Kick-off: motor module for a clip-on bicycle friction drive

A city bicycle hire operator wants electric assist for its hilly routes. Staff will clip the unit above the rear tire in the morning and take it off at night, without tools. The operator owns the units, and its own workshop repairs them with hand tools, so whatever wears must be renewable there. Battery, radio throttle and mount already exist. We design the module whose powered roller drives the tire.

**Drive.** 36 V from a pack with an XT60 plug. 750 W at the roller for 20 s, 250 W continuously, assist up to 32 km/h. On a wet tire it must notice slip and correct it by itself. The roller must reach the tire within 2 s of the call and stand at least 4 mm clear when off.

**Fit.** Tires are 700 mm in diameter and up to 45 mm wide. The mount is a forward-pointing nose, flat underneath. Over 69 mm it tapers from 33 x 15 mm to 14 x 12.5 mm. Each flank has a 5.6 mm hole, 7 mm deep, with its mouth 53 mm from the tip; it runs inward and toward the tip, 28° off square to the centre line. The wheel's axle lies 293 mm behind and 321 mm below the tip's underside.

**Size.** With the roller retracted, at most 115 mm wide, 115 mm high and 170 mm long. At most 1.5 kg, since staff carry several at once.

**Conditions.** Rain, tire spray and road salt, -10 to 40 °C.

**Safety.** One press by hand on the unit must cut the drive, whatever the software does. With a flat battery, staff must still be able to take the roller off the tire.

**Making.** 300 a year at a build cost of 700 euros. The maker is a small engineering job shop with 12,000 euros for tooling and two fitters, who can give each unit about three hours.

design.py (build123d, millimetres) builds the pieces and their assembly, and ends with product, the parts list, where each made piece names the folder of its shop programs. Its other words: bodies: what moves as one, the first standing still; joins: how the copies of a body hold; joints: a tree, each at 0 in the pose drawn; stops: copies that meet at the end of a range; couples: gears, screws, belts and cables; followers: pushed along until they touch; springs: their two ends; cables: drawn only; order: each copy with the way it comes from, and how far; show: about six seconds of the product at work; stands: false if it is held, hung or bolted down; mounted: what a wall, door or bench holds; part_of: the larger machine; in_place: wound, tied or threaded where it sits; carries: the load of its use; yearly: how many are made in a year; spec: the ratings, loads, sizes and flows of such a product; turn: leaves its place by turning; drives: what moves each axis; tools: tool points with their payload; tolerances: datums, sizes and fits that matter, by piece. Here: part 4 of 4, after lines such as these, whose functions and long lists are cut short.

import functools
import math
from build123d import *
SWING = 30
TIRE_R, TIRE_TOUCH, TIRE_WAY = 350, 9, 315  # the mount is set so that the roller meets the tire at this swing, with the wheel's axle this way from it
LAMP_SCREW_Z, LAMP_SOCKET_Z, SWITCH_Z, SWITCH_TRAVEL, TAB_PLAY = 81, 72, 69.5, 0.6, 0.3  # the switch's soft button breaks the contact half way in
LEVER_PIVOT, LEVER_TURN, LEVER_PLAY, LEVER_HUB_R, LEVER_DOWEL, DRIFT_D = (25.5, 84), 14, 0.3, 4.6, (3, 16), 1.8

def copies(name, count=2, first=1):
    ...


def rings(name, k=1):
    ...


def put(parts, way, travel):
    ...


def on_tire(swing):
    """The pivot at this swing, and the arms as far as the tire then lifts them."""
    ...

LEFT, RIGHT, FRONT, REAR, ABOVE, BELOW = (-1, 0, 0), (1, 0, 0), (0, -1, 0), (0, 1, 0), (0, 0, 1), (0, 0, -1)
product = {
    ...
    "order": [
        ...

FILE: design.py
        put(rings("Roller bearing", 3), RIGHT, 10), put(["Bearing cap-1"], RIGHT, 10), put(["Encoder board-1"], RIGHT, 10), put(copies("Rotor sensor screw"), RIGHT, 10),
        put(["Left arm spring-1"], LEFT, 10), put(["Right arm spring-1"], RIGHT, 10),
        put(["@left arm"], LEFT, 10), put(["@wheel"], RIGHT, 20), put(["Arm bridge-1"], REAR, 20), put(["@right arm"], RIGHT, 10), put(copies("Bridge screw"), LEFT, 22),
        put(["@spreader"], FRONT, 10), put(copies("Spreader screw"), FRONT, 10),
        # The battery socket hangs on the board's two wires, and comes in with it; every other lead is plugged in the open, before the shells go on
        put(["@control board"], FRONT, 15), put(["Battery socket-1"], FRONT, 30), put(copies("Board screw", 4), FRONT, 8), put(copies("Socket screw"), RIGHT, 10),
        put(["Phase plug-1"], REAR, 7), put(["Cable clamp-1"], ABOVE, 30), put(["Clamp washer-1"], ABOVE, 30), put(["Housing foot screw-1"], ABOVE, 40),
        put(["@left shell"], LEFT, 45), put(["@right shell"], RIGHT, 45), put(copies("Shell screw", 3), LEFT, 16), put(copies("Shell screw", 3, 4), RIGHT, 16),
        put(["Front shell-1"], FRONT, 30), put(copies("Upper front screw") + copies("Middle front screw") + copies("Lower front screw"), FRONT, 35),
        put(["Release key-1"], FRONT, 45),
        # With the case swung open by its knob, the lamp lead is then pushed into its groove and plugged into the lamp board's back
        put(["@top"], ABOVE, 25), put(copies("Head bolt", 4), ABOVE, 35),
    ],
    "show": [
        {"move": {"left lever": LEVER_TURN, "right lever": LEVER_TURN}, "seconds": 0.4},
        {"move": {"left lever": 0, "right lever": 0, **on_tire(0)}, "seconds": 0.4},
        {"move": {"tab": TAB_PLAY + SWITCH_TRAVEL}, "light": True, "seconds": 0.3},
        {"move": {"tab": 0, **on_tire(TIRE_TOUCH), "speed wheel": -700}, "seconds": 1.3, "steady": True},
        {"move": {**on_tire(15), "roller": -720, "speed wheel": -2100}, "seconds": 0.9, "steady": True},
        {"move": {**on_tire(21), "roller": -1800, "speed wheel": -4200}, "seconds": 0.9, "steady": True},
        {"move": {**on_tire(0), "roller": -2880, "speed wheel": -6500}, "seconds": 2.9, "steady": True},
    ],
    # 750 W is the roller's peak, for about 20 s, while the battery gives about 930; the winding's thermistor then brings it down to 325 W at most.
    "spec": {
        "grams": 1200, "volts": 36, "watts": 750,
        "loads": [{"joint": "roller", "newton_metres": 2.4}, {"joint": "pivot", "newton_metres": 8}, {"joint": "right lever", "newtons": 100}],
        "work": [{"drive": "gearmotor", "by": "motor", "out": "pivot", "travel": SWING, "newtons": 5000, "rated": 500}],
    },
}
